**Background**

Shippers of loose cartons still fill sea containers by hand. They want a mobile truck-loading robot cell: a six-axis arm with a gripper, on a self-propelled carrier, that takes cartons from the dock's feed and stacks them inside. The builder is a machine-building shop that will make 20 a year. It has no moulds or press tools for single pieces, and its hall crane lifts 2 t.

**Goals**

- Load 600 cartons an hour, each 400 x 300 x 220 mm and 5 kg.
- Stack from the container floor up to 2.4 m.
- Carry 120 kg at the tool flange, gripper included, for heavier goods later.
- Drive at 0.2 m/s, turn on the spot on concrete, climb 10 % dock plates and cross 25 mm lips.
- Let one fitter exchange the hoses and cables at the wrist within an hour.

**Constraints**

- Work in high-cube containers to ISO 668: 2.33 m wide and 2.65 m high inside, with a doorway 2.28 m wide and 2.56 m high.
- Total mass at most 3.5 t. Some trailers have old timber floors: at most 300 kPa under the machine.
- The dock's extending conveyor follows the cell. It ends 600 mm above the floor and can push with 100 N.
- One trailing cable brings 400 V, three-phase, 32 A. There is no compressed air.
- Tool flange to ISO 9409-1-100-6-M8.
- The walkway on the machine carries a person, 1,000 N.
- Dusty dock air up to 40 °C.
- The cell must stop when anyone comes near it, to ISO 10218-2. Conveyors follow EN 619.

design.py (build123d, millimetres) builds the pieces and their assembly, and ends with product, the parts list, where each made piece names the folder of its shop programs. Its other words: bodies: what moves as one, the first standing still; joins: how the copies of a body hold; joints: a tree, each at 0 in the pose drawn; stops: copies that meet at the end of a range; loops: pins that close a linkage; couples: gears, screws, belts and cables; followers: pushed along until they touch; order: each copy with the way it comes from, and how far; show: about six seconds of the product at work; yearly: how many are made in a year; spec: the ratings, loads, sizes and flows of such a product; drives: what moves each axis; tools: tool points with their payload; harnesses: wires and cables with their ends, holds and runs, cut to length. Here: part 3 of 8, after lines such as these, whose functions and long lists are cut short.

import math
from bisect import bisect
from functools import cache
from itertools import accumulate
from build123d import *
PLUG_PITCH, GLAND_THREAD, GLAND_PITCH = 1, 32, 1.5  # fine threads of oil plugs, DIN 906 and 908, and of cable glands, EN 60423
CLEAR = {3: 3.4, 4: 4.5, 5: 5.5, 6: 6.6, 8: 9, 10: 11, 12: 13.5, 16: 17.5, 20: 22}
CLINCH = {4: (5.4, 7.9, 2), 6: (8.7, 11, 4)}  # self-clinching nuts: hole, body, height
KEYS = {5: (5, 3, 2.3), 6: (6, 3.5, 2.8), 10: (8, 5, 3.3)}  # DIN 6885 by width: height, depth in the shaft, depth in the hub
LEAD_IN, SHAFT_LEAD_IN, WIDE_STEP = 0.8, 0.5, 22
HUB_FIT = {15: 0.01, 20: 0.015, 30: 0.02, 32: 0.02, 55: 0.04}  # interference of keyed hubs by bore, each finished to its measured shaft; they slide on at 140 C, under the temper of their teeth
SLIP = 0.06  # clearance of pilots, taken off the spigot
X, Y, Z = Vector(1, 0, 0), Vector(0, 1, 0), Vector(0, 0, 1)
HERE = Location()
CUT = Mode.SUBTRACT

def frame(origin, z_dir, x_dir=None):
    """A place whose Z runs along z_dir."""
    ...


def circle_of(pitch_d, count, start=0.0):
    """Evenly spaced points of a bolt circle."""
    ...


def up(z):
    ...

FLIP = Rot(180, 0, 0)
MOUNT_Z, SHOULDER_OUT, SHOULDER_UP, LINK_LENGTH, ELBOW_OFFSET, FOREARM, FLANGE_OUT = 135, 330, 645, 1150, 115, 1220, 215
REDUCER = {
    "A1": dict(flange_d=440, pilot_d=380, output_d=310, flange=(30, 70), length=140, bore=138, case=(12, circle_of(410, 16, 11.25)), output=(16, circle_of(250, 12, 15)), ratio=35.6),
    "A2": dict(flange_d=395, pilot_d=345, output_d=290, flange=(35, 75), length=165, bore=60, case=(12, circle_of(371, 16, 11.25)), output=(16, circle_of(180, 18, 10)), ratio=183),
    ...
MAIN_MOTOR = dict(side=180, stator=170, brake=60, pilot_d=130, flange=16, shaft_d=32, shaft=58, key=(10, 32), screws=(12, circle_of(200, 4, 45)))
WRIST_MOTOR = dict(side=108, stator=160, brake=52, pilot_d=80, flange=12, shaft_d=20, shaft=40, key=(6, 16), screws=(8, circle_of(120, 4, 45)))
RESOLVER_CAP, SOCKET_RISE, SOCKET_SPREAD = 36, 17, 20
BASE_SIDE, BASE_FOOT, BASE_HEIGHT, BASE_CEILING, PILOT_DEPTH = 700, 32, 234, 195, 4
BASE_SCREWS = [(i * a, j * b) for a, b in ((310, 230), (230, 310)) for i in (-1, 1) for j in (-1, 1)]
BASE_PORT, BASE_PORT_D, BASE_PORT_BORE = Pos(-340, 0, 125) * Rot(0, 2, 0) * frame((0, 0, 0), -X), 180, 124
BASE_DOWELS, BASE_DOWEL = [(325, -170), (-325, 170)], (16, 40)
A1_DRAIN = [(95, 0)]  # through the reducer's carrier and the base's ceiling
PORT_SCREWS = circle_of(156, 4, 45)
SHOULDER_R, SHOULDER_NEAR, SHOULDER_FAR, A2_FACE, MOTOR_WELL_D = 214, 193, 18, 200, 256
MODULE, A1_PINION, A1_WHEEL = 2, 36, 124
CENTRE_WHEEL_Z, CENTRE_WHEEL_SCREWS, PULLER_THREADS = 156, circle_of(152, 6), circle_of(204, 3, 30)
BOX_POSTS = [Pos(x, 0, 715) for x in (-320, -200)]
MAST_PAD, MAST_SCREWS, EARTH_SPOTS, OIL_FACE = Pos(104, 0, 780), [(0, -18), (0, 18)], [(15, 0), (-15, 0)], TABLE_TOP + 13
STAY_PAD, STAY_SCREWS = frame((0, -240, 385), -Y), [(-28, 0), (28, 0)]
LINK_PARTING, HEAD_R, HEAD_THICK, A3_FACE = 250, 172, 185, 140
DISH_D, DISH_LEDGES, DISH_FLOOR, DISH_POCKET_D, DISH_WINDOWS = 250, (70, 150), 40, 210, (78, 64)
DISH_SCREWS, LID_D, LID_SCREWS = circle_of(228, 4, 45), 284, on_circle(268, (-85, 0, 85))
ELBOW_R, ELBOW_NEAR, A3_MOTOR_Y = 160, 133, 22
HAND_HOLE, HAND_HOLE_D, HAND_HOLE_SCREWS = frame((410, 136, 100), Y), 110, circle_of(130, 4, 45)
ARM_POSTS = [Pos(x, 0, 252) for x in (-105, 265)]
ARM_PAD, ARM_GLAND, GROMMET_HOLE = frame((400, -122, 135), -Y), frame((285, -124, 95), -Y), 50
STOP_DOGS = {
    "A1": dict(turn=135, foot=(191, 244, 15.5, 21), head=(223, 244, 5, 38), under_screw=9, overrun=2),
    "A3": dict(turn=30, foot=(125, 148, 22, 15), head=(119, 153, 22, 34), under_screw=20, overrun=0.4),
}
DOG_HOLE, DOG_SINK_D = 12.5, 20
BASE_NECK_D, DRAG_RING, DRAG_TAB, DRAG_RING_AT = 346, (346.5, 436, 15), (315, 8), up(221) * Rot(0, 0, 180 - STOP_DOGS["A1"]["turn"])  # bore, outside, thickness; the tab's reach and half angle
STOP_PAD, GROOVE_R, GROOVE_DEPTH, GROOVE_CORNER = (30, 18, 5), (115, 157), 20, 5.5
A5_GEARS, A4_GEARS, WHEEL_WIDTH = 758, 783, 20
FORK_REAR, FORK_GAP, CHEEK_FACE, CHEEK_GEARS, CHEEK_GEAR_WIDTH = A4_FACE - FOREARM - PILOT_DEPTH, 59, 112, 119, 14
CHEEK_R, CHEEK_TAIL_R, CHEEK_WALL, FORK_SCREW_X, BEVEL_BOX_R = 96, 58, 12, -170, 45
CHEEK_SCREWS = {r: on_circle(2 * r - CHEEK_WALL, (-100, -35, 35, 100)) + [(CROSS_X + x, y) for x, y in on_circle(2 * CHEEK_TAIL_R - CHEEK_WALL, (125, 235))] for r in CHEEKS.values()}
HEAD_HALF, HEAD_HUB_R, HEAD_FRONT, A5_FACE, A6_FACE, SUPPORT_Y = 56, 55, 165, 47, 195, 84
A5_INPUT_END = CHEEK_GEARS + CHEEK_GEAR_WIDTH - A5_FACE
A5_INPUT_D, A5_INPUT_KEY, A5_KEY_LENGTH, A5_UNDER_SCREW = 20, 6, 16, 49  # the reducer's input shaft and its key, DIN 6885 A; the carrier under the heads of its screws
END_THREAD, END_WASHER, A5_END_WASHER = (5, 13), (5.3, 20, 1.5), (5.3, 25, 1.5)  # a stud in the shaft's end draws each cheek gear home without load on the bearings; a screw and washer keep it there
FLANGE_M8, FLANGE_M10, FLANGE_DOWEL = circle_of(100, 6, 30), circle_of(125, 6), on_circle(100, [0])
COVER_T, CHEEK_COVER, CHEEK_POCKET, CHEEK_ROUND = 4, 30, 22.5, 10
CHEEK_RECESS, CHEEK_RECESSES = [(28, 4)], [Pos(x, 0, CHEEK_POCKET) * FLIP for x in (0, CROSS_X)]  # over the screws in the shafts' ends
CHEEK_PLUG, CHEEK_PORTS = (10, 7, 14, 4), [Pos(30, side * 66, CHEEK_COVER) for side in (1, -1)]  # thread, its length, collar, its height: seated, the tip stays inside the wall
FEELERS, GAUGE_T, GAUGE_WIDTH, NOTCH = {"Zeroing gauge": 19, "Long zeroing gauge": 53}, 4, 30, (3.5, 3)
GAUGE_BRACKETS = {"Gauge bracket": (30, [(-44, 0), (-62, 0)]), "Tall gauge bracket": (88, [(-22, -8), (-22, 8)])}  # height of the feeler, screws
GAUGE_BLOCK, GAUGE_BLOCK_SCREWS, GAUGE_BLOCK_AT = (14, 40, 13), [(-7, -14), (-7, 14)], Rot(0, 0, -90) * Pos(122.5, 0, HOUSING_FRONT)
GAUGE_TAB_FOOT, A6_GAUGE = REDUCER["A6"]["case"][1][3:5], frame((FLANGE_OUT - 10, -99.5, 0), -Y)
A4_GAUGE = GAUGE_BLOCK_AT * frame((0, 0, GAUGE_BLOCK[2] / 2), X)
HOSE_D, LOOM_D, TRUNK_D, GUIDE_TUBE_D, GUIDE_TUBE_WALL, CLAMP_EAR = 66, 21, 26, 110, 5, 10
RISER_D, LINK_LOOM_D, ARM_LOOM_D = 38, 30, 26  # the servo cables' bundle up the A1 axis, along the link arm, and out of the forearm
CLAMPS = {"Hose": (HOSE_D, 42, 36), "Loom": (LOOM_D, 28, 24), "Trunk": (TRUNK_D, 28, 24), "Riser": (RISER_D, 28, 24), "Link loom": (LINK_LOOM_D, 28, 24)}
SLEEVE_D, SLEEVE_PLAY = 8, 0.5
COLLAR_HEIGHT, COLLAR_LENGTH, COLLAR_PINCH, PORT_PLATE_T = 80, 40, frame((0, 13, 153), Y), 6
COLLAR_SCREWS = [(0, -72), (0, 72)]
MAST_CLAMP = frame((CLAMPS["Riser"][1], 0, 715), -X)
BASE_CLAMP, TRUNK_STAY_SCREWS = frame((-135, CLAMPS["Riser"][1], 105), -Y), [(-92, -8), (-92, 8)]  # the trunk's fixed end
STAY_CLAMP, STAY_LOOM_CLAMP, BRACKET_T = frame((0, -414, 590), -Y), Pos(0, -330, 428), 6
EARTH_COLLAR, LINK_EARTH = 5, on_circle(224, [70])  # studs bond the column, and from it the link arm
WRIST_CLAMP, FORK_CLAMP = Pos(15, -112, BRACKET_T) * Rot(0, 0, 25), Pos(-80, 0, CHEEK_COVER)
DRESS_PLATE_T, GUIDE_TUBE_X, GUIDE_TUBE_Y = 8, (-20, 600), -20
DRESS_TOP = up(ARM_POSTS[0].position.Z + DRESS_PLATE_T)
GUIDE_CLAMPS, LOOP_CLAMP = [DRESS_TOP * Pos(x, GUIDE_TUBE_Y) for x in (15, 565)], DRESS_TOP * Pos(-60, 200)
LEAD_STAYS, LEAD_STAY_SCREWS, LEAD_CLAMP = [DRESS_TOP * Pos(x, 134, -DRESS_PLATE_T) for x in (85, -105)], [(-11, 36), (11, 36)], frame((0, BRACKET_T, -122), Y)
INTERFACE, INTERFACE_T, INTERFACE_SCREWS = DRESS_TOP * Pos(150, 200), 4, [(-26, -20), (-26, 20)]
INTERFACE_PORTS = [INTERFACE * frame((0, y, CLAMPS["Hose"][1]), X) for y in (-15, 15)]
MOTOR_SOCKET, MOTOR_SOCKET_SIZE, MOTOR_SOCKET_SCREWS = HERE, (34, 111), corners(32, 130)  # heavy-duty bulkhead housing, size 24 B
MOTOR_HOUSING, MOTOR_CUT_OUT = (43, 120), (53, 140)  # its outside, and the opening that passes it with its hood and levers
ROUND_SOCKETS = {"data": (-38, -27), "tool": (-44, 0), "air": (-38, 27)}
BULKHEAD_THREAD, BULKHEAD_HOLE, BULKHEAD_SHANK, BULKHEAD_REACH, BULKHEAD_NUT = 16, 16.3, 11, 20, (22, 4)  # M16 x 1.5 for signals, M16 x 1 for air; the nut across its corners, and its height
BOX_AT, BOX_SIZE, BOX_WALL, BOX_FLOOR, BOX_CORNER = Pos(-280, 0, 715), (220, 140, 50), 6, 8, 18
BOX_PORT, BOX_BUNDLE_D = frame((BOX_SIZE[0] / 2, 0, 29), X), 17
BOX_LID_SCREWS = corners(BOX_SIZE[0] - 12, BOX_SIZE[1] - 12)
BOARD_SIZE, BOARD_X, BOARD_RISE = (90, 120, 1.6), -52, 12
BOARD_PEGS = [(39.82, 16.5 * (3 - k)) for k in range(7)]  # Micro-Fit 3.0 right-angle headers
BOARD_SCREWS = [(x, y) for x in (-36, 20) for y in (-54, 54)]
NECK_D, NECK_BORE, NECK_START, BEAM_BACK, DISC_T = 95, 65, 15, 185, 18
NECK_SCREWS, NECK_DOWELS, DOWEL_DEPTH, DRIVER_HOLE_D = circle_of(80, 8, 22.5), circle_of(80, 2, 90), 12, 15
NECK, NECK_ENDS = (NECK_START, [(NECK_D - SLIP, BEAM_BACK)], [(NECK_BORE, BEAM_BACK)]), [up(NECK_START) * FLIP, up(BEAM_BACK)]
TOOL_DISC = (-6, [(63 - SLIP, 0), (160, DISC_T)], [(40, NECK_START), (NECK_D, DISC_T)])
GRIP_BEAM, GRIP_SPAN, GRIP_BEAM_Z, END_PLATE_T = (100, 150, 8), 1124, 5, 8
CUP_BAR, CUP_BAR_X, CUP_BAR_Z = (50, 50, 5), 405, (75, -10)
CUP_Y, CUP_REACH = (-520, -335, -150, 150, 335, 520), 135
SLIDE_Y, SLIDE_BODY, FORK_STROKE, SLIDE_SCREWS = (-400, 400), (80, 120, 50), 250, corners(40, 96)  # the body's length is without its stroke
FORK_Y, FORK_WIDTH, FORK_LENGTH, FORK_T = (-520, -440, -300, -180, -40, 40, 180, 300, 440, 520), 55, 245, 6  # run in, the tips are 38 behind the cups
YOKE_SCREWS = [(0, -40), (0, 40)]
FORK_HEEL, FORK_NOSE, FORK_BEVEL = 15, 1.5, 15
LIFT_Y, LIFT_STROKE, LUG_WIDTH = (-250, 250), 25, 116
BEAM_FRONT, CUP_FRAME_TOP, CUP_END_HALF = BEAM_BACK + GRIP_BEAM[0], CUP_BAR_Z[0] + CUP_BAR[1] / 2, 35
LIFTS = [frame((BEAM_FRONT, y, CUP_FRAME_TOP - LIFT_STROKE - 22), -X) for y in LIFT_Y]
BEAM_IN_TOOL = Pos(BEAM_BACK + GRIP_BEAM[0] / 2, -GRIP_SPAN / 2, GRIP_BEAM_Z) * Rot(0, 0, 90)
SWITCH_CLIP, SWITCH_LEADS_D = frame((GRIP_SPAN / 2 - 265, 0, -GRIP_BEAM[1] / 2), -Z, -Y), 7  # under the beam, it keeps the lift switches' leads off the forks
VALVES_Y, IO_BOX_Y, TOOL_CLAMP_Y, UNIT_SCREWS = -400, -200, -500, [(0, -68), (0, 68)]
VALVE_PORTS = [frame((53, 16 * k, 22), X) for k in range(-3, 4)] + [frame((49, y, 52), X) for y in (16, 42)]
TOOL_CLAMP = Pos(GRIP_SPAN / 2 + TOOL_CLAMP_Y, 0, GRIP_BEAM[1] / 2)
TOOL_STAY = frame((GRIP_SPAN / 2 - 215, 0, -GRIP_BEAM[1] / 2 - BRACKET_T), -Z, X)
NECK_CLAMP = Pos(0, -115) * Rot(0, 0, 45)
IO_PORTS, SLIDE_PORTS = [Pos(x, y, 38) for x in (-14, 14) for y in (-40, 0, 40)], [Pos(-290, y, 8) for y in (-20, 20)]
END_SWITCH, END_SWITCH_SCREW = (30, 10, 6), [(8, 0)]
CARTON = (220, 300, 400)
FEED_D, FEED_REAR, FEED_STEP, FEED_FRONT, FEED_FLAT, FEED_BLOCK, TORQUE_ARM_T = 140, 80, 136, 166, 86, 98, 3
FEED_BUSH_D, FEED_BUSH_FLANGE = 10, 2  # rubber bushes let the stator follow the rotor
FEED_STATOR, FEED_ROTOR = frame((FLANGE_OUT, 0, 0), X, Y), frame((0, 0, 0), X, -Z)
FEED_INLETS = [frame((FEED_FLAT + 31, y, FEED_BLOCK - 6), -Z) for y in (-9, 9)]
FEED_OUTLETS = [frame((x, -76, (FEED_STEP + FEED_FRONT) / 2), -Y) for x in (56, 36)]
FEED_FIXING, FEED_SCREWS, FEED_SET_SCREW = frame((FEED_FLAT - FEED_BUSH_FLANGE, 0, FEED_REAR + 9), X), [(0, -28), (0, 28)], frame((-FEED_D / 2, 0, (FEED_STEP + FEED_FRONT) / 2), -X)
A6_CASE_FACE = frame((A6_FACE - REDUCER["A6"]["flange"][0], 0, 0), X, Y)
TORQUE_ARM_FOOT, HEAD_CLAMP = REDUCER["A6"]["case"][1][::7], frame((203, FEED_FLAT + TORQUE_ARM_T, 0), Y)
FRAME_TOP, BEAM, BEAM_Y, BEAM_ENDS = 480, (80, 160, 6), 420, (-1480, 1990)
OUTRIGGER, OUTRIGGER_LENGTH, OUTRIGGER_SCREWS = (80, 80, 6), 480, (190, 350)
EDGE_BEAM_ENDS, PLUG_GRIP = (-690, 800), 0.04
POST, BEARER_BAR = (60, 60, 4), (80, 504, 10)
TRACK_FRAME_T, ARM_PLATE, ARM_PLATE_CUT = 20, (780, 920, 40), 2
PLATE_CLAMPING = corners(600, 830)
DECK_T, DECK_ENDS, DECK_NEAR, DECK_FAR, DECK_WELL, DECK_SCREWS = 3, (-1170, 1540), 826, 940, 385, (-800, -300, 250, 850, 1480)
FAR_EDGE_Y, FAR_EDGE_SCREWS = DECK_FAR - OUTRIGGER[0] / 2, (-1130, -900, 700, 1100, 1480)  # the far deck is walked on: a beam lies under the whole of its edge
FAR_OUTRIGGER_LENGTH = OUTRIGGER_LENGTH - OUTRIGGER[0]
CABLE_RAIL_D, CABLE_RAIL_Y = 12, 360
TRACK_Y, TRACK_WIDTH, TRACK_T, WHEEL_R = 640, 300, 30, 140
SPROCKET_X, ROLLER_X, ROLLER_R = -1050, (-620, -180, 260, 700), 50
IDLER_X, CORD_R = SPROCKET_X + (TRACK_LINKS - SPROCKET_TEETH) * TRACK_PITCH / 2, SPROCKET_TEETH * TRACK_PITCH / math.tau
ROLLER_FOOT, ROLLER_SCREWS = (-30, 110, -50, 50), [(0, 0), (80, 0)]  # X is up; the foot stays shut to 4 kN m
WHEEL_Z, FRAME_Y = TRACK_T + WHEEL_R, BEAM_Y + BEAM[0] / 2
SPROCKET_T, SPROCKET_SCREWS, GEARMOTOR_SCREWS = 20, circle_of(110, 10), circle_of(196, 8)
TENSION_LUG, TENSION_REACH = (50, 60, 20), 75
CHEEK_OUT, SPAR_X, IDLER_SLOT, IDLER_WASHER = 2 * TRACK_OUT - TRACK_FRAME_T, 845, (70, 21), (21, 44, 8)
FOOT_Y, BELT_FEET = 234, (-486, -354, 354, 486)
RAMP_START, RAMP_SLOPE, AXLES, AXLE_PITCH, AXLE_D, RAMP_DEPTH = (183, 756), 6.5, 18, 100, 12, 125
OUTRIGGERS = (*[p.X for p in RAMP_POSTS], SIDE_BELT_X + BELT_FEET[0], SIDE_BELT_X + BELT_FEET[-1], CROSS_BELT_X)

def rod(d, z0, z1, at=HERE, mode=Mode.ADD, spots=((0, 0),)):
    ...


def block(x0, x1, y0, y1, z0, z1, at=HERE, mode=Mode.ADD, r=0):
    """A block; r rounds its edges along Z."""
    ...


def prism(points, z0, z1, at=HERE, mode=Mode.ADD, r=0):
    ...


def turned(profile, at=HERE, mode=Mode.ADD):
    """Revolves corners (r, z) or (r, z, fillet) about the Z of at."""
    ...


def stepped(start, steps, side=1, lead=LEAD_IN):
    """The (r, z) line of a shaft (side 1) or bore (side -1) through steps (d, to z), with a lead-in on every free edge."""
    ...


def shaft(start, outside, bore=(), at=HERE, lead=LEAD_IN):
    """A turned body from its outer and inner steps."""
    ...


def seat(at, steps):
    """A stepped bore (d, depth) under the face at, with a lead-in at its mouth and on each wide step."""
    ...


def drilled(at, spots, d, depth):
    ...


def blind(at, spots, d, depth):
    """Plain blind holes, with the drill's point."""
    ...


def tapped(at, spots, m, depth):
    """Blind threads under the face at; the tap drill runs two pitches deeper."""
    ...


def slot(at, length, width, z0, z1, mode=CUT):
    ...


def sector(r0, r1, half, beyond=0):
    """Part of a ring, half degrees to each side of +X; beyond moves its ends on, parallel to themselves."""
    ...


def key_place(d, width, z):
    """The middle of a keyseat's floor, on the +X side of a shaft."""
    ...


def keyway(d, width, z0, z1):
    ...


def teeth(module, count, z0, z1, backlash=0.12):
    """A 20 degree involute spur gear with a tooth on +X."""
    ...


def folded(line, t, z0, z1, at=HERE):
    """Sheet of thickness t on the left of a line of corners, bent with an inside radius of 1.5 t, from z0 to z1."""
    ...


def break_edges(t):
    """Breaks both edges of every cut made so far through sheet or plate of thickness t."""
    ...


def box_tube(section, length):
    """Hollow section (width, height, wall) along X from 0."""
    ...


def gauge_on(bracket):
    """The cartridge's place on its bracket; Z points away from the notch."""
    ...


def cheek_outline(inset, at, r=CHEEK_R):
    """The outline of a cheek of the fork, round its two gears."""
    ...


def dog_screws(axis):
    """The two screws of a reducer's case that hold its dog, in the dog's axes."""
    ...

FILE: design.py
def make_stop_dog(axis):
    """The reducer's axis is Z, and its flange lies at z = 0."""
    (*foot, step), (*head, top), under_screw = (STOP_DOGS[axis][size] for size in ("foot", "head", "under_screw"))
    with BuildPart() as dog:
        extrude(sector(*foot), step, dir=Z)
        extrude(up(step) * sector(*head), top - step, dir=Z)
        drilled(up(top), dog_screws(axis), DOG_SINK_D, top - under_screw)
        drilled(up(top), dog_screws(axis), DOG_HOLE, top)
    return dog.part


def make_drag_ring():
    bore, outside, t = DRAG_RING
    with BuildPart() as ring:
        rod(outside, 0, t)
        extrude(sector(bore / 2, *DRAG_TAB), t, dir=Z)
        fillet([edge for edge in ring.edges().filter_by(Axis.Z) if abs(edge.center().Y) > 1], 4)
        rod(bore, 0, t, mode=CUT)
    return ring.part


def make_stop_pad():
    wide, high, t = STOP_PAD
    with BuildPart() as cushion:
        block(-wide / 2, wide / 2, -high / 2, high / 2, 0, t)
    return cushion.part


def hub_bore(shaft_d):
    return shaft_d - HUB_FIT[shaft_d]


def make_keyed_gear(count, width, shaft_d, key_width, bore=None):
    with BuildPart() as gear:
        teeth(MODULE, count, 0, width)
        turned([(0, 0), *stepped(0, [(bore or hub_bore(shaft_d), width)], -1), (0, width)], mode=CUT)
        keyway(shaft_d, key_width, 0, width)
    return gear.part


def make_a1_centre_wheel():
    with BuildPart() as wheel:
        teeth(MODULE, A1_WHEEL, 0, WHEEL_WIDTH)
        turned([(0, 0), *stepped(0, [(130, WHEEL_WIDTH)], -1), (0, WHEEL_WIDTH)], mode=CUT)
        drilled(up(WHEEL_WIDTH), CENTRE_WHEEL_SCREWS, 14, 9)
        drilled(up(WHEEL_WIDTH), CENTRE_WHEEL_SCREWS, CLEAR[8], WHEEL_WIDTH)
        drilled(up(WHEEL_WIDTH), PULLER_THREADS, 8, WHEEL_WIDTH)
    return wheel.part


def make_dish_cover(holes, d, studs=()):
    with BuildPart() as cover:
        rod(DISH_D - 3, 0, COVER_T)
        drilled(up(COVER_T), [*DISH_SCREWS, *studs], CLEAR[6], COVER_T)
        drilled(up(COVER_T), holes, d, COVER_T)
    return cover.part


def make_shoulder_lid():
    """It closes the beam's side of the shoulder dish; the cables go in beside it."""
    with BuildPart() as lid:
        rod(LID_D, 0, COVER_T)
        rod(220, 0, COVER_T, mode=CUT, spots=[(-85, 0)])
        block(-LID_D, -45, -LID_D, LID_D, 0, COVER_T, mode=CUT)
        drilled(up(COVER_T), LID_SCREWS, CLEAR[6], COVER_T)
    return lid.part


def make_cheek_cover(r=CHEEK_R, clamp_threads=()):
    with BuildPart() as cover:
        extrude(cheek_outline(0, HERE, r), CHEEK_COVER, dir=Z)
        fillet(cover.faces().sort_by(Axis.Z)[-1].edges(), CHEEK_ROUND)
        extrude(cheek_outline(CHEEK_WALL, HERE, r), CHEEK_POCKET, dir=Z, mode=CUT)
        drilled(up(CHEEK_COVER), CHEEK_SCREWS[r], 9, CHEEK_COVER - 16)
        drilled(up(16), CHEEK_SCREWS[r], CLEAR[5], 16)
        for at in CHEEK_RECESSES:
            seat(at, CHEEK_RECESS)
        for at in CHEEK_PORTS:
            drilled(at, [(0, 0)], CHEEK_PLUG[0], CHEEK_COVER - CHEEK_POCKET)
        if clamp_threads:
            drilled(FORK_CLAMP, clamp_threads, 6, CHEEK_COVER - CHEEK_POCKET)
    return cover.part


def make_hand_hole_cover():
    with BuildPart() as cover:
        rod(148, 0, COVER_T)
        drilled(up(COVER_T), HAND_HOLE_SCREWS, CLEAR[5], COVER_T)
        drilled(up(COVER_T), [(0, 0)], GROMMET_HOLE, COVER_T)
    return cover.part


# Arm: bought units


def motor_outline(motor, notch):
    """The square of a motor with its corners cut back."""
    h = motor["side"] / 2
    return [p for i, j in ((1, 1), (-1, 1), (-1, -1), (1, -1)) for p in [(i * h, j * (h - notch)), (i * (h - notch), j * h)][::i * j]]


def make_motor_stator(motor):
    m, spots = motor["screws"]
    with BuildPart() as stator:
        prism(motor_outline(motor, motor["side"] / 12), 0, motor["flange"])
        prism(motor_outline(motor, motor["side"] / 3), motor["flange"], motor["stator"], r=5)
        shaft(-3.5, [(motor["pilot_d"] - SLIP, 1)])
        rod(motor["shaft_d"] + 0.1, -4, motor["stator"], mode=CUT)
        rod(motor["side"] / 2 + 1, 29.9, motor["stator"] - 19.9, mode=CUT)
        drilled(up(motor["flange"]), spots, CLEAR[m], motor["flange"])
    return stator.part

def make_motor_brake(motor):
    """The brake's housing, with the angled power and resolver sockets on its +X side."""
    h, long = motor["side"] / 2, motor["brake"]
    with BuildPart() as brake:
        prism(motor_outline(motor, motor["side"] / 3 - 2), 0, long, r=3)
        rod(motor["shaft_d"] + 0.1, 0, long, mode=CUT)
        rod(1.2 * h + 2, 19.7, 28.3, mode=CUT)
        for y, d in ((-SOCKET_SPREAD, 26), (SOCKET_SPREAD, 18)):
            block(h - 8, h + SOCKET_RISE, y - d / 2 + 1, y + d / 2 - 1, long - 26, long - 4)
            rod(d, 0, long - 2, spots=[(h + SOCKET_RISE, y)])
    return brake.part


def make_motor_resolver(motor):
    r = 0.42 * motor["side"]
    with BuildPart() as cap:
        turned([(motor["shaft_d"] / 2 + 0.5, 0), (r, 0), (r - 2, RESOLVER_CAP, 8), (0, RESOLVER_CAP), (0, 22), (motor["shaft_d"] / 2 + 0.5, 22)])
        rod(8, RESOLVER_CAP - 1, RESOLVER_CAP + 3, spots=circle_of(2 * r - 32, 4, 45))
    return cap.part


def make_motor_rotor(motor):
    """Shaft with its key, magnet drum and brake disc."""
    width, length = motor["key"]
    with BuildPart() as rotor:
        shaft(-motor["shaft"], [(motor["shaft_d"], motor["stator"] + motor["brake"] + 20)])
        rod(motor["side"] / 2, 30, motor["stator"] - 20)
        rod(0.6 * motor["side"], motor["stator"] + 20, motor["stator"] + 28)
        slot(key_place(motor["shaft_d"], width, 4 + length / 2 - motor["shaft"]), length, width, 0, KEYS[width][0], Mode.ADD)
    return rotor.part


def raceways(unit, play):
    """The line between a reducer's case and its carrier, over the two rows of its main bearing."""
    r, long = unit["output_d"] / 2 + play, unit["length"]
    return [(r, 0.25 * long - play), (r - 8, 0.25 * long + 8 - play), (r - 8, 0.8 * long - 8 + play), (r, 0.8 * long + play)]


def make_reducer_case(axis):
    unit = REDUCER[axis]
    (z0, z1), (m, spots), r, start = unit["flange"], unit["case"], unit["output_d"] / 2 + 0.03, unit.get("case_from", 8)
    with BuildPart() as case:
        outside = stepped(start, [(unit["pilot_d"] - SLIP, z0), (unit["flange_d"], z1), (unit["pilot_d"] - SLIP, unit["length"])])
        turned([*outside, (r, unit["length"]), *[(x + 0.03, z) for x, z in raceways(unit, 0)][::-1], (r, start)])
        drilled(up(z1), spots, CLEAR[m], z1 - z0)
    return case.part


def make_reducer_carrier(axis):
    unit = REDUCER[axis]
    (m, spots), r, long = unit["output"], unit["output_d"] / 2 - 0.03, unit["length"]
    with BuildPart() as carrier:
        turned([(0, 0), (r - LEAD_IN, 0), (r, LEAD_IN), *[(x - 0.03, z) for x, z in raceways(unit, 0)], (r, long), (0, long)])
        rod(unit["bore"], 19.9, long, mode=CUT)
        rod(unit["bore"] + 8, 24.9, 35.1, mode=CUT) if axis not in ("A2", "A3") else None
        if axis == "A5":
            spigot, step = (unit["spigot"][0] - SLIP) / 2, unit["spigot"][1]
            turned([(spigot - LEAD_IN, 0), (r + 1, 0), (r + 1, step), (spigot, step), (spigot, LEAD_IN)], mode=CUT)
            drilled(up(long), spots, CLEAR[m], long)
            drilled(up(long), spots, 17, long - A5_UNDER_SCREW)
        else:
            drilled(FLIP, spots, m, 2.2 * m)
        if axis == "A1":
            rod(118, 0, 20, mode=CUT)
            drilled(up(long), A1_DRAIN, 7, long)
        if axis == "A4":
            seat(FLIP, [(47, 9), (41, 21)])
    return carrier.part


def make_reducer_input(axis):
    unit = REDUCER[axis]
    long = unit["length"]
    with BuildPart() as sun:
        if axis in ("A2", "A3"):
            end = (A2_FACE if axis == "A2" else A3_FACE + A3_MOTOR_Y) - MAIN_MOTOR["shaft"]
            shaft(24, [(unit["bore"] - 2, 54), (38, end - 10), (50, end + 46)])
            rod(hub_bore(MAIN_MOTOR["shaft_d"]), end, end + 46, mode=CUT)
            keyway(MAIN_MOTOR["shaft_d"], 10, end, end + 46)
        else:
            rod(unit["bore"] - 0.1, 20, long)
            rod(unit["bore"] + 7.9, 25, 35)
        if axis == "A1":
            shaft(long - 2, [(136, long + 2), (172, CENTRE_WHEEL_Z), (130 - SLIP, CENTRE_WHEEL_Z + 8)])
            rod(118, 0, 200, mode=CUT)
            drilled(up(CENTRE_WHEEL_Z), CENTRE_WHEEL_SCREWS, 8, 14)
        if axis == "A4":
            seat(up(long), [(45, 28), (36, 80)])
            keyway(45, 6, long - 28, long)
        if axis == "A5":
            shaft(long - 2, [(A5_INPUT_D + 8, CHEEK_GEARS - A5_FACE), (A5_INPUT_D, A5_INPUT_END)])
            drilled(up(A5_INPUT_END), [(0, 0)], *END_THREAD)
            slot(key_place(A5_INPUT_D, A5_INPUT_KEY, A5_INPUT_END - 1 - A5_KEY_LENGTH / 2), A5_KEY_LENGTH, A5_INPUT_KEY, 0, KEYS[A5_INPUT_KEY][0], Mode.ADD)
        if axis == "A6":
            seat(up(long), [(15.03, 30)])
            keyway(15, 5, long - 30, long)
    return sun.part


def mitre_teeth(sizes):
    return 2 * sizes[1] // MODULE


def make_mitre_gear(sizes, bore, key_width, seats=(), backlash=0.12):
    """A straight 20 degree mitre gear with a tooth on +X and its apex at the origin; it is pressed onto its keyed shaft, and seats are bored from its toe."""
    (toe, heel, hub_d, end), count, r = sizes, mitre_teeth(sizes), hub_bore(bore) / 2
    cone, angle, root, small = heel * math.sqrt(2), math.radians(20), 1.25 * MODULE / math.sqrt(2), toe / heel
    involute = lambda a: math.tan(a) - a
    half = lambda at: (math.pi * MODULE / 2 - backlash) / (2 * cone) + involute(angle) - involute(math.acos(min(cone * math.cos(angle) / at, 1)))
    flank = [(at * math.cos(half(at)) - cone, at * math.sin(half(at))) for at in (cone + MODULE * k for k in (-1.5, -0.8, -0.4, 0, 0.5, 1))]
    outline = [Vector(heel + high / math.sqrt(2), across, heel - high / math.sqrt(2)) for high, across in flank + [(h, -w) for h, w in flank[::-1]]]
    tooth = Solid.make_loft([Wire.make_polygon([p * share for p in outline]) for share in (small + 0.01, 0.99)], ruled=True)
    with BuildPart() as gear:
        face = (heel + root) * small
        turned([(r, face), ((heel - root) * small, face), (heel - root, heel + root), (heel - 3, heel + 3), (hub_d / 2, heel + 3), (hub_d / 2, end), (r, end)], Rot(0, 0, 180 / count))
        add([Rot(0, 0, 360 * k / count) * tooth for k in range(count)])
        if seats:
            turned([(r + 1, face + 1), *stepped(face + 1, seats, -1, 0.3), (r + 1, seats[-1][1])])
        keyway(bore, key_width, seats[-1][1] if seats else toe, end)
    return gear.part


def make_coupling(bore, key_width):
    """Shrunk onto the driving shaft, which ends at z = 0; the driven shaft slides in on its key, so that the two pull apart."""
    with BuildPart() as sleeve:
        shaft(-28, [(36, 26)], [(hub_bore(WRIST_MOTOR["shaft_d"]), 1), (bore + 0.03, 26)])
        keyway(WRIST_MOTOR["shaft_d"], 6, -28, 1)
        keyway(bore, key_width, 1, 26)
    return sleeve.part


def make_balancer_barrel():
    """Eye about Z at the origin, cylinder along X, with its gas accumulator and gauge on top."""
    along = frame((0, 0, 0), X)
    with BuildPart() as barrel:
        rod(92, -19.8, 19.8)
        block(20, 70, -32, 32, -19, 19)
        shaft(58, [(112, 100), (104, 420), (116, 464), (70, 476)], at=along, lead=3)
        rod(76, 66, 458, along, CUT)
        rod(36.1, 440, 480, along, CUT)
        rod(40.02, -20, 20, mode=CUT)
        turned([(0, 44), (24, 44), (24, 66), (64, 66, 36), (64, 172, 46), (14, 172), (14, 186), (0, 186)], frame((335, 0, 0), Y))
        shaft(44, [(20, 78), (50, 100)], at=frame((190, 0, 0), Y))
    return barrel.part


def make_balancer_rod():
    """Eye about Z at the origin, rod and piston along -X."""
    with BuildPart() as piston:
        rod(78, -19.8, 19.8)
        shaft(30, [(36, 428), (75.9, 448)], at=frame((0, 0, 0), -X))
        rod(40.02, -20, 20, mode=CUT)
    return piston.part


def make_plug(m, length, head_d, head):
    with BuildPart() as plug:
        shaft(-length, [(m, 0), (head_d, head)], lead=0.5)
        prism(circle_of(0.55 * m, 6), 1, head, mode=CUT)
    return plug.part


def make_zeroing_gauge(piece):
    """Cap, threaded barrel and sprung feeler, which stands clear until the probe presses it."""
    with BuildPart() as gauge:
        turned([(0, -FEELERS[piece]), (2, 2 - FEELERS[piece]), (2, -10), (4, -10), (4, 0), (6, 0), (6, 9), (5, 10), (0, 10)])
    return gauge.part


def make_gauge_holder(piece):
    rise, spots = GAUGE_BRACKETS[piece]
    line = [(spots[-1][0] - 9, 0), (GAUGE_T, 0), (GAUGE_T, rise + 12)]
    with BuildPart() as bracket:
        folded(line, GAUGE_T, -GAUGE_WIDTH / 2, GAUGE_WIDTH / 2, Plane.XZ.location)
        drilled(up(GAUGE_T), spots, CLEAR[5], GAUGE_T)
        drilled(gauge_on(piece), [(0, 0)], 8, GAUGE_T)
    return bracket.part


def make_gauge_block():
    deep, wide, high = GAUGE_BLOCK
    with BuildPart() as holder:
        block(-deep, 0, -wide / 2, wide / 2, 0, high)
        drilled(up(high), GAUGE_BLOCK_SCREWS, 7.5, 5)
        drilled(up(high), GAUGE_BLOCK_SCREWS, CLEAR[4], high)
        drilled(GAUGE_BLOCK_AT.inverse() * A4_GAUGE, [(0, 0)], 8, deep)
    return holder.part


def make_gauge_tab():
    x, (reach, y, _) = A6_CASE_FACE.position.X, A6_GAUGE.position
    with BuildPart() as tab:
        folded([(x, -52), (x, y), (reach + 10, y)], GAUGE_T, -36, 36)
        rod(REDUCER["A6"]["pilot_d"] + 1, 0, GAUGE_T, A6_CASE_FACE, CUT)
        drilled(A6_CASE_FACE * up(GAUGE_T), GAUGE_TAB_FOOT, CLEAR[6], GAUGE_T)
        drilled(A6_GAUGE, [(0, 0)], 8, GAUGE_T)
    return tab.part


# Cable holders


def clamp_screws(d):
    return [(0, -d / 2 - 14), (0, d / 2 + 14)]


def make_clamp_half(kind, cap):
    """The bore runs along X."""
    d, high, long = CLAMPS[kind]
    axis, reach = frame((0, 0, high), X), d / 2 + 22
    with BuildPart() as half:
        if cap:
            rod(d + 12, -long / 2, long / 2, axis)
            block(-long, long, -d, d, -d, high, mode=CUT)
        block(-long / 2, long / 2, -reach, reach, *((high, high + CLAMP_EAR) if cap else (0, high)), r=6)
        turned([(0, -long / 2), *stepped(-long / 2, [(d, long / 2)], -1, 1.5), (0, long / 2)], axis, CUT)
        drilled(up(high + CLAMP_EAR), clamp_screws(d), SLEEVE_D + SLEEVE_PLAY * cap, high + CLAMP_EAR)
    return half.part


def make_guide_tube_collar():
    half, axis, top = COLLAR_LENGTH / 2, frame((0, 0, COLLAR_HEIGHT), X), COLLAR_PINCH.position.Z + 11
    with BuildPart() as collar:
        block(-half, half, -82, 82, 0, CLAMP_EAR, r=6)
        block(-half, half, -32, 32, 0, COLLAR_HEIGHT)
        block(-half, half, -COLLAR_PINCH.position.Y, COLLAR_PINCH.position.Y, COLLAR_HEIGHT, top)
        rod(GUIDE_TUBE_D + 14, -half, half, axis)
        turned([(0, -half), *stepped(-half, [(GUIDE_TUBE_D + 0.1, half)], -1), (0, half)], axis, CUT)
        block(-half, half, -1.5, 1.5, COLLAR_HEIGHT, top, mode=CUT)
        drilled(COLLAR_PINCH, [(0, 0)], CLEAR[8], 2 * COLLAR_PINCH.position.Y)
        drilled(up(CLAMP_EAR), COLLAR_SCREWS, SLEEVE_D, CLAMP_EAR)
    return collar.part


def make_mast_bracket():
    x, top = MAST_CLAMP.position.X, MAST_PAD.position.Z + BRACKET_T
    with BuildPart() as bracket:
        folded([(MAST_PAD.position.X + 25, top), (x, top), (x, MAST_CLAMP.position.Z - 20)], BRACKET_T, -44, 44, Plane.XZ.location)
        drilled(MAST_PAD * up(BRACKET_T), MAST_SCREWS, CLEAR[8], BRACKET_T)
        drilled(MAST_PAD * up(BRACKET_T), EARTH_SPOTS, CLEAR[6], BRACKET_T)
        drilled(MAST_CLAMP, clamp_screws(RISER_D), 6, BRACKET_T)
    return bracket.part


def make_trunk_stay():
    """It hangs from the base's ceiling, between the cable tube and the reducer's screws."""
    (x, y, z), (foot, _) = BASE_CLAMP.position, TRUNK_STAY_SCREWS[0]
    with BuildPart() as stay:
        folded([(y + BRACKET_T, z - 44), (y + BRACKET_T, BASE_CEILING), (-20, BASE_CEILING)], BRACKET_T, x - 16, foot + 14, Plane.YZ.location)
        block(x - 20, foot - 12, -40, 40, z + 44, BASE_CEILING, mode=CUT)
        drilled(up(BASE_CEILING), TRUNK_STAY_SCREWS, CLEAR[6], BRACKET_T)
        drilled(BASE_CLAMP, clamp_screws(RISER_D), 6, BRACKET_T)
    return stay.part


def make_earth_stud(shank):
    """The ring terminal lies between its collar and its nut."""
    with BuildPart() as stud:
        rod(6, -shank, 14)
        rod(16, 0, 2)
        prism(circle_of(11.5, 6), 0, EARTH_COLLAR)
        prism(circle_of(11.5, 6), EARTH_COLLAR + 1, 11)
    return stud.part


def make_hose_stay():
    (x, y, z), (_, out, top), web = STAY_PAD.position, STAY_CLAMP.position, STAY_LOOM_CLAMP.position.Z
    with BuildPart() as stay:
        folded([(y, z - 20), (y, web), (out + BRACKET_T, web), (out + BRACKET_T, top + 60)], BRACKET_T, x - 42, x + 42, Plane.YZ.location)
        drilled(STAY_PAD * up(BRACKET_T), STAY_SCREWS, CLEAR[8], BRACKET_T)
        drilled(STAY_CLAMP, clamp_screws(HOSE_D), 6, BRACKET_T)
        drilled(STAY_LOOM_CLAMP, clamp_screws(LINK_LOOM_D), 6, BRACKET_T)
    return stay.part


def make_wrist_stay():
    with BuildPart() as stay:
        prism([(-42, 18), (42, 18), (64, -160), (18, -180), (-42, -60)], 0, BRACKET_T, r=10)
        drilled(up(BRACKET_T), STAY_SCREWS, CLEAR[8], BRACKET_T)
        drilled(WRIST_CLAMP, clamp_screws(HOSE_D), 6, BRACKET_T)
    return stay.part


def make_dress_plate():
    with BuildPart() as plate:
        prism([(-520, -40), (-440, -106), (610, -106), (610, 66), (200, 66), (160, 266), (-440, 266), (-520, 200)], -DRESS_PLATE_T, 0, DRESS_TOP, r=20)
        break_edges(DRESS_PLATE_T)
        drilled(DRESS_TOP, [(post.position.X, 0) for post in ARM_POSTS], CLEAR[12], DRESS_PLATE_T)
        for at in GUIDE_CLAMPS:
            drilled(at, COLLAR_SCREWS, 6, DRESS_PLATE_T)
        drilled(LOOP_CLAMP, clamp_screws(HOSE_D), 6, DRESS_PLATE_T)
        drilled(INTERFACE, INTERFACE_SCREWS, 6, DRESS_PLATE_T)
        for at in LEAD_STAYS:
            drilled(at * up(DRESS_PLATE_T), LEAD_STAY_SCREWS, CLEAR[6], DRESS_PLATE_T)
    return plate.part


def make_lead_stay():
    with BuildPart() as stay:
        folded([(50, 0), (0, 0), (0, LEAD_CLAMP.position.Z - 36)], BRACKET_T, -21, 21, Plane.YZ.location)
        drilled(HERE, LEAD_STAY_SCREWS, 6, BRACKET_T)
        drilled(LEAD_CLAMP, clamp_screws(LOOM_D), 6, BRACKET_T)
    return stay.part


def make_interface_bracket():
    with BuildPart() as bracket:
        folded([(-38, 0), (0, 0), (0, 58)], INTERFACE_T, -32, 32, Plane.XZ.location)
        drilled(up(INTERFACE_T), INTERFACE_SCREWS, CLEAR[6], INTERFACE_T)
        for at in INTERFACE_PORTS:
            drilled(INTERFACE.inverse() * at, [(0, 0)], BULKHEAD_HOLE, INTERFACE_T)
    return bracket.part


def make_connector_plate():
    high, wide = MOTOR_SOCKET_SIZE
    with BuildPart() as plate:
        rod(BASE_PORT_D, -PORT_PLATE_T, 0)
        block(-high / 2 - 0.5, high / 2 + 0.5, -wide / 2 - 0.5, wide / 2 + 0.5, -PORT_PLATE_T, 0, MOTOR_SOCKET, CUT, r=4)
        drilled(HERE, PORT_SCREWS, CLEAR[6], PORT_PLATE_T)
        drilled(MOTOR_SOCKET, MOTOR_SOCKET_SCREWS, 4, PORT_PLATE_T)
        drilled(HERE, ROUND_SOCKETS.values(), BULKHEAD_HOLE, PORT_PLATE_T)
    return plate.part


def socket_outline(at, size, depth, mode=Mode.ADD):
    """A round socket of that diameter, or an oblong one of (height, width), under its mouth at."""
    if isinstance(size, tuple):
        block(-size[0] / 2, size[0] / 2, -size[1] / 2, size[1] / 2, -depth, 0, at, mode, r=4)
    else:
        rod(size, -depth, 0, at, mode)


def make_motor_socket():
    high, wide = MOTOR_SOCKET_SIZE
    with BuildPart() as socket:
        block(-high / 2, high / 2, -wide / 2, wide / 2, -10, 0, r=4)
        socket_outline(up(28), MOTOR_HOUSING, 28)
        block(-21.5, 21.5, -70, 70, 0, 4, r=4)
        drilled(up(4), MOTOR_SOCKET_SCREWS, CLEAR[4], 4)
    return socket.part


def make_bulkhead(bore=0):
    with BuildPart() as bulkhead:
        rod(12, -BULKHEAD_REACH, BULKHEAD_REACH)
        rod(BULKHEAD_THREAD, -BULKHEAD_SHANK, 0)
        prism(circle_of(BULKHEAD_NUT[0], 6), 0, 6)
        if bore:
            rod(bore, -BULKHEAD_REACH, BULKHEAD_REACH, mode=CUT)
    return bulkhead.part


def make_fill_plug():
    with BuildPart() as plug:
        rod(8, -8, 0)
        prism(circle_of(4.6, 6), -4, 0, mode=CUT)
    return plug.part


def make_grommet(hole, bore):
    r = hole / 2
    with BuildPart() as grommet:
        turned([(bore / 2, -10), (r - 1, -10), (r + 0.3, -8), (r + 0.3, 0), (r + 6, 0), (r + 6, 5, 2), (bore / 2, 5, 3)])
    return grommet.part


def make_resolver_box():
    long, wide, high = BOX_SIZE
    with BuildPart() as box:
        block(-long / 2, long / 2, -wide / 2, wide / 2, 0, high)
        block(BOX_WALL - long / 2, long / 2 - BOX_WALL, BOX_WALL - wide / 2, wide / 2 - BOX_WALL, BOX_FLOOR, high, mode=CUT, r=BOX_CORNER)
        drilled(up(BOX_FLOOR), [(post.position.X - BOX_AT.position.X, 0) for post in BOX_POSTS], CLEAR[8], BOX_FLOOR)
        drilled(Pos(BOARD_X, 0, BOX_FLOOR), BOARD_SCREWS, 3, BOX_FLOOR)
        drilled(BOX_PORT, [(0, 0)], GLAND_THREAD, BOX_WALL)
        tapped(up(high), BOX_LID_SCREWS, 4, 10)
    return box.part


def make_resolver_box_lid():
    long, wide, _ = BOX_SIZE
    with BuildPart() as lid:
        block(-long / 2, long / 2, -wide / 2, wide / 2, 0, COVER_T, r=2)
        drilled(up(COVER_T), BOX_LID_SCREWS, CLEAR[4], COVER_T)
    return lid.part


def make_resolver_board():
    long, wide, t = BOARD_SIZE
    with BuildPart() as board:
        block(-long / 2, long / 2, -wide / 2, wide / 2, 0, t, r=4)
        drilled(up(t), BOARD_SCREWS, 3.2, t)
        drilled(up(t), BOARD_PEGS, 3, t)
    return board.part


# Gripper


def make_tool_disc():
    with BuildPart() as disc:
        shaft(*TOOL_DISC)
        drilled(up(DISC_T), FLANGE_M10, CLEAR[10], DISC_T)
        blind(FLIP, FLANGE_DOWEL, 8.05, 11)
        drilled(up(NECK_START), NECK_DOWELS, 8.05, NECK_START)
        drilled(FLIP, NECK_SCREWS, 14, 8.5)
        drilled(up(NECK_START), NECK_SCREWS, CLEAR[8], NECK_START)
    return disc.part


def make_gripper_neck():
    with BuildPart() as neck:
        shaft(*NECK)
        for end in NECK_ENDS:
            tapped(end, NECK_SCREWS, 8, 22)
            blind(end, NECK_DOWELS, 8, DOWEL_DEPTH)
    return neck.part


def make_feed_rotor():
    with BuildPart() as rotor:
        shaft(FEED_REAR - 5, [(120, FEED_REAR), (110, FEED_STEP), (FEED_D, FEED_FRONT)])
        block(24, 68, -70, 0, FEED_STEP + 2, FEED_FRONT - 2)
        for at in FEED_OUTLETS:
            rod(13, -8, 0, at)
        rod(NECK_D, 0, FEED_FRONT, mode=CUT)
        rod(8, -30, 1, FEED_SET_SCREW, CUT)
    return rotor.part


def make_feed_stator():
    with BuildPart() as stator:
        shaft(FEED_REAR + 0.1, [(FEED_D, FEED_STEP - 0.1)], [(110.06, FEED_STEP - 0.1)])
        block(58, FEED_FLAT - FEED_BUSH_FLANGE, -36, 36, FEED_REAR + 1, FEED_STEP - 2)
        block(FEED_FLAT - FEED_BUSH_FLANGE, FEED_FLAT + 42, -20, 20, FEED_BLOCK, FEED_STEP - 2)
        for at in FEED_INLETS:
            rod(13, -8, 0, at)
        drilled(FEED_FIXING, FEED_SCREWS, 6, 12)
    return stator.part


def make_torque_arm():
    x = A6_CASE_FACE.position.X + TORQUE_ARM_T
    with BuildPart() as arm:
        folded([(x, 52), (x, FEED_FLAT), (FLANGE_OUT + FEED_BLOCK - 1, FEED_FLAT)], TORQUE_ARM_T, -38, 38)
        rod(REDUCER["A6"]["pilot_d"] + 1, 0, TORQUE_ARM_T, A6_CASE_FACE, CUT)
        drilled(A6_CASE_FACE * up(TORQUE_ARM_T), TORQUE_ARM_FOOT, CLEAR[6], TORQUE_ARM_T)
        drilled(HEAD_CLAMP, clamp_screws(LOOM_D), CLINCH[6][0], TORQUE_ARM_T)
        drilled(FEED_STATOR * FEED_FIXING * up(FEED_BUSH_FLANGE + TORQUE_ARM_T), FEED_SCREWS, FEED_BUSH_D + 0.2, TORQUE_ARM_T)
    return arm.part


def make_feed_bush():
    r, low, high = FEED_BUSH_D / 2 + 0.2, FEED_BUSH_FLANGE, FEED_BUSH_FLANGE + TORQUE_ARM_T
    with BuildPart() as bush:
        turned([(3.1, 0), (r + 1, 0), (r + 1, low), (r, low), (r, high), (r + 2.5, high), (r + 2.5, high + low), (3.1, high + low)])
    return bush.part


def beam_back(y):
    """A place on the gripper beam's rear face, in the beam's own axes."""
    return frame((GRIP_SPAN / 2 + y, GRIP_BEAM[0] / 2, 0), Y, Z)


def make_gripper_beam():
    with BuildPart() as beam:
        box_tube(GRIP_BEAM, GRIP_SPAN)
        for y in SLIDE_Y:
            drilled(frame((GRIP_SPAN / 2 + y, 0, -GRIP_BEAM[1] / 2), -Z, Y), SLIDE_SCREWS, 8, GRIP_BEAM[2])
        for y in (VALVES_Y, IO_BOX_Y):
            drilled(beam_back(y), UNIT_SCREWS, 5, GRIP_BEAM[2])
        drilled(TOOL_CLAMP, clamp_screws(TRUNK_D), 6, GRIP_BEAM[2])
        drilled(SWITCH_CLIP, [(0, 0)], 6, GRIP_BEAM[2])
        drilled(TOOL_STAY * up(-BRACKET_T), STAY_SCREWS, 8, GRIP_BEAM[2])
        neck = beam_back(0) * Pos(-GRIP_BEAM_Z, 0)
        drilled(neck, NECK_SCREWS, CLEAR[8], GRIP_BEAM[2])
        drilled(neck, NECK_DOWELS, 8.05, GRIP_BEAM[2])
        drilled(neck * up(GRIP_BEAM[2] - GRIP_BEAM[0]), NECK_SCREWS, DRIVER_HOLE_D, GRIP_BEAM[2])
        for at in LIFTS:
            drilled(BEAM_IN_TOOL.inverse() * at * Pos(-GRIP_BEAM[0] / 2, 0, GRIP_BEAM[2]), SLIDE_SCREWS, 8, GRIP_BEAM[2])
    return beam.part


def make_tool_stay():
    with BuildPart() as stay:
        block(-40, 40, NECK_CLAMP.position.Y - 34, 20, -BRACKET_T, 0, r=10)
        drilled(HERE, STAY_SCREWS, CLEAR[8], BRACKET_T)
        drilled(NECK_CLAMP, clamp_screws(TRUNK_D), 6, BRACKET_T)
    return stay.part


def make_gripper_end_plate():
    front = CUP_BAR_X - CUP_END_HALF - 4
    with BuildPart() as plate:
        prism([(BEAM_BACK - 8, -80), (BEAM_BACK + 12, -132), (front, -132), (front, 88), (BEAM_BACK - 8, 88)], 0, END_PLATE_T, r=12)
        slot(Pos(326, 0) * Rot(0, 0, 90), 120, 40, 0, END_PLATE_T)
    return plate.part


def make_cup_bar_end():
    with BuildPart() as plate:
        block(CUP_BAR_X - CUP_END_HALF, CUP_BAR_X + CUP_END_HALF, CUP_BAR_Z[1] - CUP_END_HALF, CUP_BAR_Z[0] + CUP_END_HALF, 0, END_PLATE_T, r=12)
        drilled(up(END_PLATE_T), [(CUP_BAR_X, z) for z in CUP_BAR_Z], 12, END_PLATE_T)
    return plate.part


def make_cup_bar_lug():
    """It reaches from a lift cylinder's yoke over the upper cup bar."""
    with BuildPart() as lug:
        block(BEAM_FRONT + SLIDE_BODY[2] / 2 - CUP_BAR_X - 12, 18, -LUG_WIDTH / 2, LUG_WIDTH / 2, 0, END_PLATE_T, r=8)
        drilled(up(END_PLATE_T), YOKE_SCREWS, CLEAR[8], END_PLATE_T)
    return lug.part


def make_cup_bar():
    """The bar is the vacuum manifold of its zone."""
    with BuildPart() as bar:
        box_tube(CUP_BAR, GRIP_SPAN)
        drilled(frame((GRIP_SPAN / 2, -CUP_BAR[0] / 2, 0), -Y), [(y, 0) for y in CUP_Y], 12, CUP_BAR[2])
    return bar.part

def make_fork_comb():
    with BuildPart() as comb:
        with BuildSketch():
            with Locations((FORK_HEEL, 0)):
                Rectangle(4 * FORK_HEEL, 2 * FORK_Y[-1] + FORK_WIDTH)
            with Locations(*[(FORK_LENGTH / 2 - FORK_HEEL, y) for y in FORK_Y]):
                Rectangle(FORK_LENGTH, FORK_WIDTH)
            fillet(vertices(), 10)
        extrude(amount=FORK_T)
        break_edges(FORK_T)
        block(-40, 10, -GRIP_SPAN / 2, GRIP_SPAN / 2, 0, 20, Pos(FORK_LENGTH - FORK_HEEL, 0, FORK_NOSE) * Rot(0, FORK_BEVEL, 0), CUT)
        for y in SLIDE_Y:
            drilled(Pos(0, y, FORK_T), YOKE_SCREWS, CLEAR[8], FORK_T)
    return comb.part


def make_suction_cup():
    """Spring stem and bellows cup, with the air way through both; the flow valve in the stem is drawn shut, down to its bleed."""
    end = CUP_REACH
    with BuildPart() as cup:
        turned([(3, -8), (6, -8), (6, 0), (13, 0), (13, 28), (9, 28), (9, end - 58), (15, end - 58), (15, end - 46), (28, end - 39), (18, end - 31), (29, end - 23), (18, end - 14), (30, end), (27, end), (12, end - 12), (3, end - 44), (3, 18), (0.3, 15), (0.3, 13), (3, 10)])
    return cup.part


def make_screw_in_unit(d, length, port):
    """An ejector or vacuum switch with its M12 stud; port is the diameter of its hose or plug connection."""
    with BuildPart() as unit:
        shaft(-8, [(12, 0), (d, length - 12), (port, length)], lead=0.5)
        rod(5, -8, length - 14, mode=CUT)
    return unit.part


def make_slide_body(stroke, ports, switches):
    """The front face is x = 0, the top z = 0."""
    long, wide, high = stroke + SLIDE_BODY[0], *SLIDE_BODY[1:]
    with BuildPart() as body:
        block(-long, 0, -wide / 2, wide / 2, -high, 0)
        rod(20.1, -long, 0, frame((0, 0, -high / 2), X), CUT, [(0, -30), (0, 30)])
        rod(12.1, 10 - long, 0, frame((0, 0, -high / 2), X), CUT)
        rod(32.1, -stroke - 50, -30, frame((0, 0, -high / 2), X), CUT)
        for at in ports:
            rod(11, -10, 0, at)
        for at in switches:
            drilled(at, END_SWITCH_SCREW, 3, 8)
        drilled(Pos(-GRIP_BEAM[0] / 2, 0), SLIDE_SCREWS, CLEAR[8], high)
    return body.part


def make_slide_yoke(stroke, face):
    _, wide, high = SLIDE_BODY
    along = frame((0, 0, -high / 2), X)
    with BuildPart() as yoke:
        block(stroke + 2, stroke + 22, 2 - wide / 2, wide / 2 - 2, -high - 1, -2)
        rod(20, -75, stroke + 5, along, spots=[(0, -30), (0, 30)])
        rod(12, -40, stroke + 5, along)
        rod(32, -50, -30, along)
        drilled(face, YOKE_SCREWS, 8, 16)
    return yoke.part


def make_cylinder_switch():
    long, wide, high = END_SWITCH
    with BuildPart() as switch:
        block(-long / 2, long / 2, -wide / 2, wide / 2, 0, high, r=1.5)
        drilled(up(high), END_SWITCH_SCREW, CLEAR[3], high)
    return switch.part


def make_valve_terminal():
    with BuildPart() as valves:
        block(-45, 45, -78, 78, 0, 10)
        block(-45, 45, -58, 58, 10, 34)
        for y in (-42, -14, 14, 42):
            block(-40, 40, y - 11, y + 11, 34, 66, r=3)
        for at in VALVE_PORTS:
            rod(11, -10, 0, at)
        drilled(up(10), UNIT_SCREWS, CLEAR[5], 10)
    return valves.part


def make_io_box():
    with BuildPart() as box:
        block(-30, 30, -78, 78, 0, 10, r=6)
        block(-30, 30, -58, 58, 10, 26, r=6)
        rod(15, 26, 38, spots=[tuple(at.position)[:2] for at in IO_PORTS])
        drilled(up(10), UNIT_SCREWS, CLEAR[5], 10)
    return box.part


def make_carton():
    deep, wide, high = CARTON
    with BuildPart() as carton:
        block(0, deep, -wide / 2, wide / 2, -high / 2, high / 2)
    return carton.part


# Chassis and tracks


def make_chassis_beam():
    with BuildPart() as beam:
        box_tube(BEAM, BEAM_ENDS[1] - BEAM_ENDS[0])
        drilled(up(BEAM[1] / 2), [(x - BEAM_ENDS[0], 0) for x in DECK_SCREWS], 6, BEAM[2])
    return beam.part


def make_vented_tube(section, length):
    with BuildPart() as tube:
        box_tube(section, length)
        drilled(frame((length / 2, 0, -section[1] / 2), -Z), [(0, 0)], 9, section[2])
    return tube.part


def make_outrigger(length=OUTRIGGER_LENGTH):
    with BuildPart() as tube:
        box_tube(OUTRIGGER, length)
        drilled(up(OUTRIGGER[1] / 2), [(x, 0) for x in OUTRIGGER_SCREWS], 6, OUTRIGGER[2])
    return tube.part


def make_far_outrigger():
    return make_outrigger(FAR_OUTRIGGER_LENGTH)


def make_far_edge_beam():
    with BuildPart() as beam:
        box_tube(OUTRIGGER, DECK_ENDS[1] - DECK_ENDS[0])
        drilled(up(OUTRIGGER[1] / 2), [(x - DECK_ENDS[0], 0) for x in FAR_EDGE_SCREWS], 6, OUTRIGGER[2])
    return beam.part


def make_tube_plug(section):
    wide, high, wall = section
    rib = wall - PLUG_GRIP
    with BuildPart() as plug:
        block(-high / 2, high / 2, -wide / 2, wide / 2, 0, 4, r=2 * wall)
        block(rib - high / 2, high / 2 - rib, rib - wide / 2, wide / 2 - rib, -9, 0, r=wall + PLUG_GRIP)
        block(rib + 3 - high / 2, high / 2 - rib - 3, rib + 3 - wide / 2, wide / 2 - rib - 3, -9, 0, mode=CUT, r=3)
    return plug.part


def make_ramp_post(top):
    with BuildPart() as post:
        box_tube(POST, top.Z - FRAME_TOP + 10)
        block(0, 30, -50, 50, -50, 50, Pos(top.Z - FRAME_TOP, 0) * Rot(0, -RAMP_SLOPE, 0), CUT)
    return post.part


def make_bearer_bar():
    wide, long, t = BEARER_BAR
    with BuildPart() as bar:
        block(-wide / 2, wide / 2, -long / 2, long / 2, -t, 0, r=6)
        drilled(HERE, [(0, -FOOT_Y), (0, 0), (0, FOOT_Y)], CLEAR[6], t)
    return bar.part


def make_track_frame():
    """X is forward and Y is up."""
    rear, front, top = SPROCKET_X - 150, IDLER_X + 110, FRAME_TOP - OUTRIGGER[1] - 12
    with BuildPart() as plate:
        prism([(rear, 110), (rear + 60, 48), (front - 120, 48), (front, 130), (front, top), (rear, top)], 0, TRACK_FRAME_T, r=20)
        face = up(TRACK_FRAME_T)
        drilled(face, [(SPROCKET_X, WHEEL_Z)], 161, TRACK_FRAME_T)
        for x in (sum(ROLLER_X[:2]) / 2, sum(ROLLER_X[2:]) / 2):
            slot(Pos(x, 220), 220, 110, 0, TRACK_FRAME_T)
        break_edges(TRACK_FRAME_T)
        drilled(face * Pos(SPROCKET_X, WHEEL_Z), GEARMOTOR_SCREWS, CLEAR[12] + 0.5, TRACK_FRAME_T)
        drilled(face, [(x, TRACK_T + ROLLER_R + rise) for x in ROLLER_X for rise, _ in ROLLER_SCREWS], CLEAR[20], TRACK_FRAME_T)
        slot(Pos(IDLER_X, WHEEL_Z), *IDLER_SLOT, 0, TRACK_FRAME_T)
    return plate.part


def make_idler_cheek():
    with BuildPart() as cheek:
        block(SPAR_X - BEAM[1] / 2 - 15, IDLER_X + 70, WHEEL_Z - 60, WHEEL_Z + 60, 0, TRACK_FRAME_T, r=20)
        slot(Pos(IDLER_X, WHEEL_Z), *IDLER_SLOT, 0, TRACK_FRAME_T)
    return cheek.part


def make_arm_plate():
    long, wide, t = ARM_PLATE
    with BuildPart() as plate:
        block(-long / 2, long / 2, -wide / 2, wide / 2, ARM_PLATE_CUT - t, ARM_PLATE_CUT)
        drilled(up(ARM_PLATE_CUT), [(0, 0)], 480, t)
        break_edges(t)
        block(-long, long, -BASE_SIDE / 2 - 13, BASE_SIDE / 2 + 13, 0, 10, mode=CUT)
        drilled(HERE, BASE_SCREWS, 20, t)
        blind(HERE, BASE_DOWELS, BASE_DOWEL[0], BASE_DOWEL[1] / 2)
        drilled(up(ARM_PLATE_CUT), PLATE_CLAMPING, 9, t)
    return plate.part


def make_cable_rail():
    with BuildPart() as bar:
        block(-CABLE_RAIL_D / 2, CABLE_RAIL_D / 2, -CABLE_RAIL_D / 2, CABLE_RAIL_D / 2, 0, BEAM_ENDS[1] - BEAM_ENDS[0])
    return bar.part


def make_tension_lug():
    long, wide, t = TENSION_LUG
    with BuildPart() as lug:
        block(-long / 2, long / 2, -wide / 2, wide / 2, 0, t)
        drilled(up(t), [(0, 0)], 16, t)
    return lug.part


def deck_screws(side):
    return [(x, side * BEAM_Y) for x in DECK_SCREWS] + [(x, side * (FRAME_Y + y)) for x in OUTRIGGERS[:4] for y in OUTRIGGER_SCREWS] + [(x, FAR_EDGE_Y) for x in FAR_EDGE_SCREWS if side > 0]
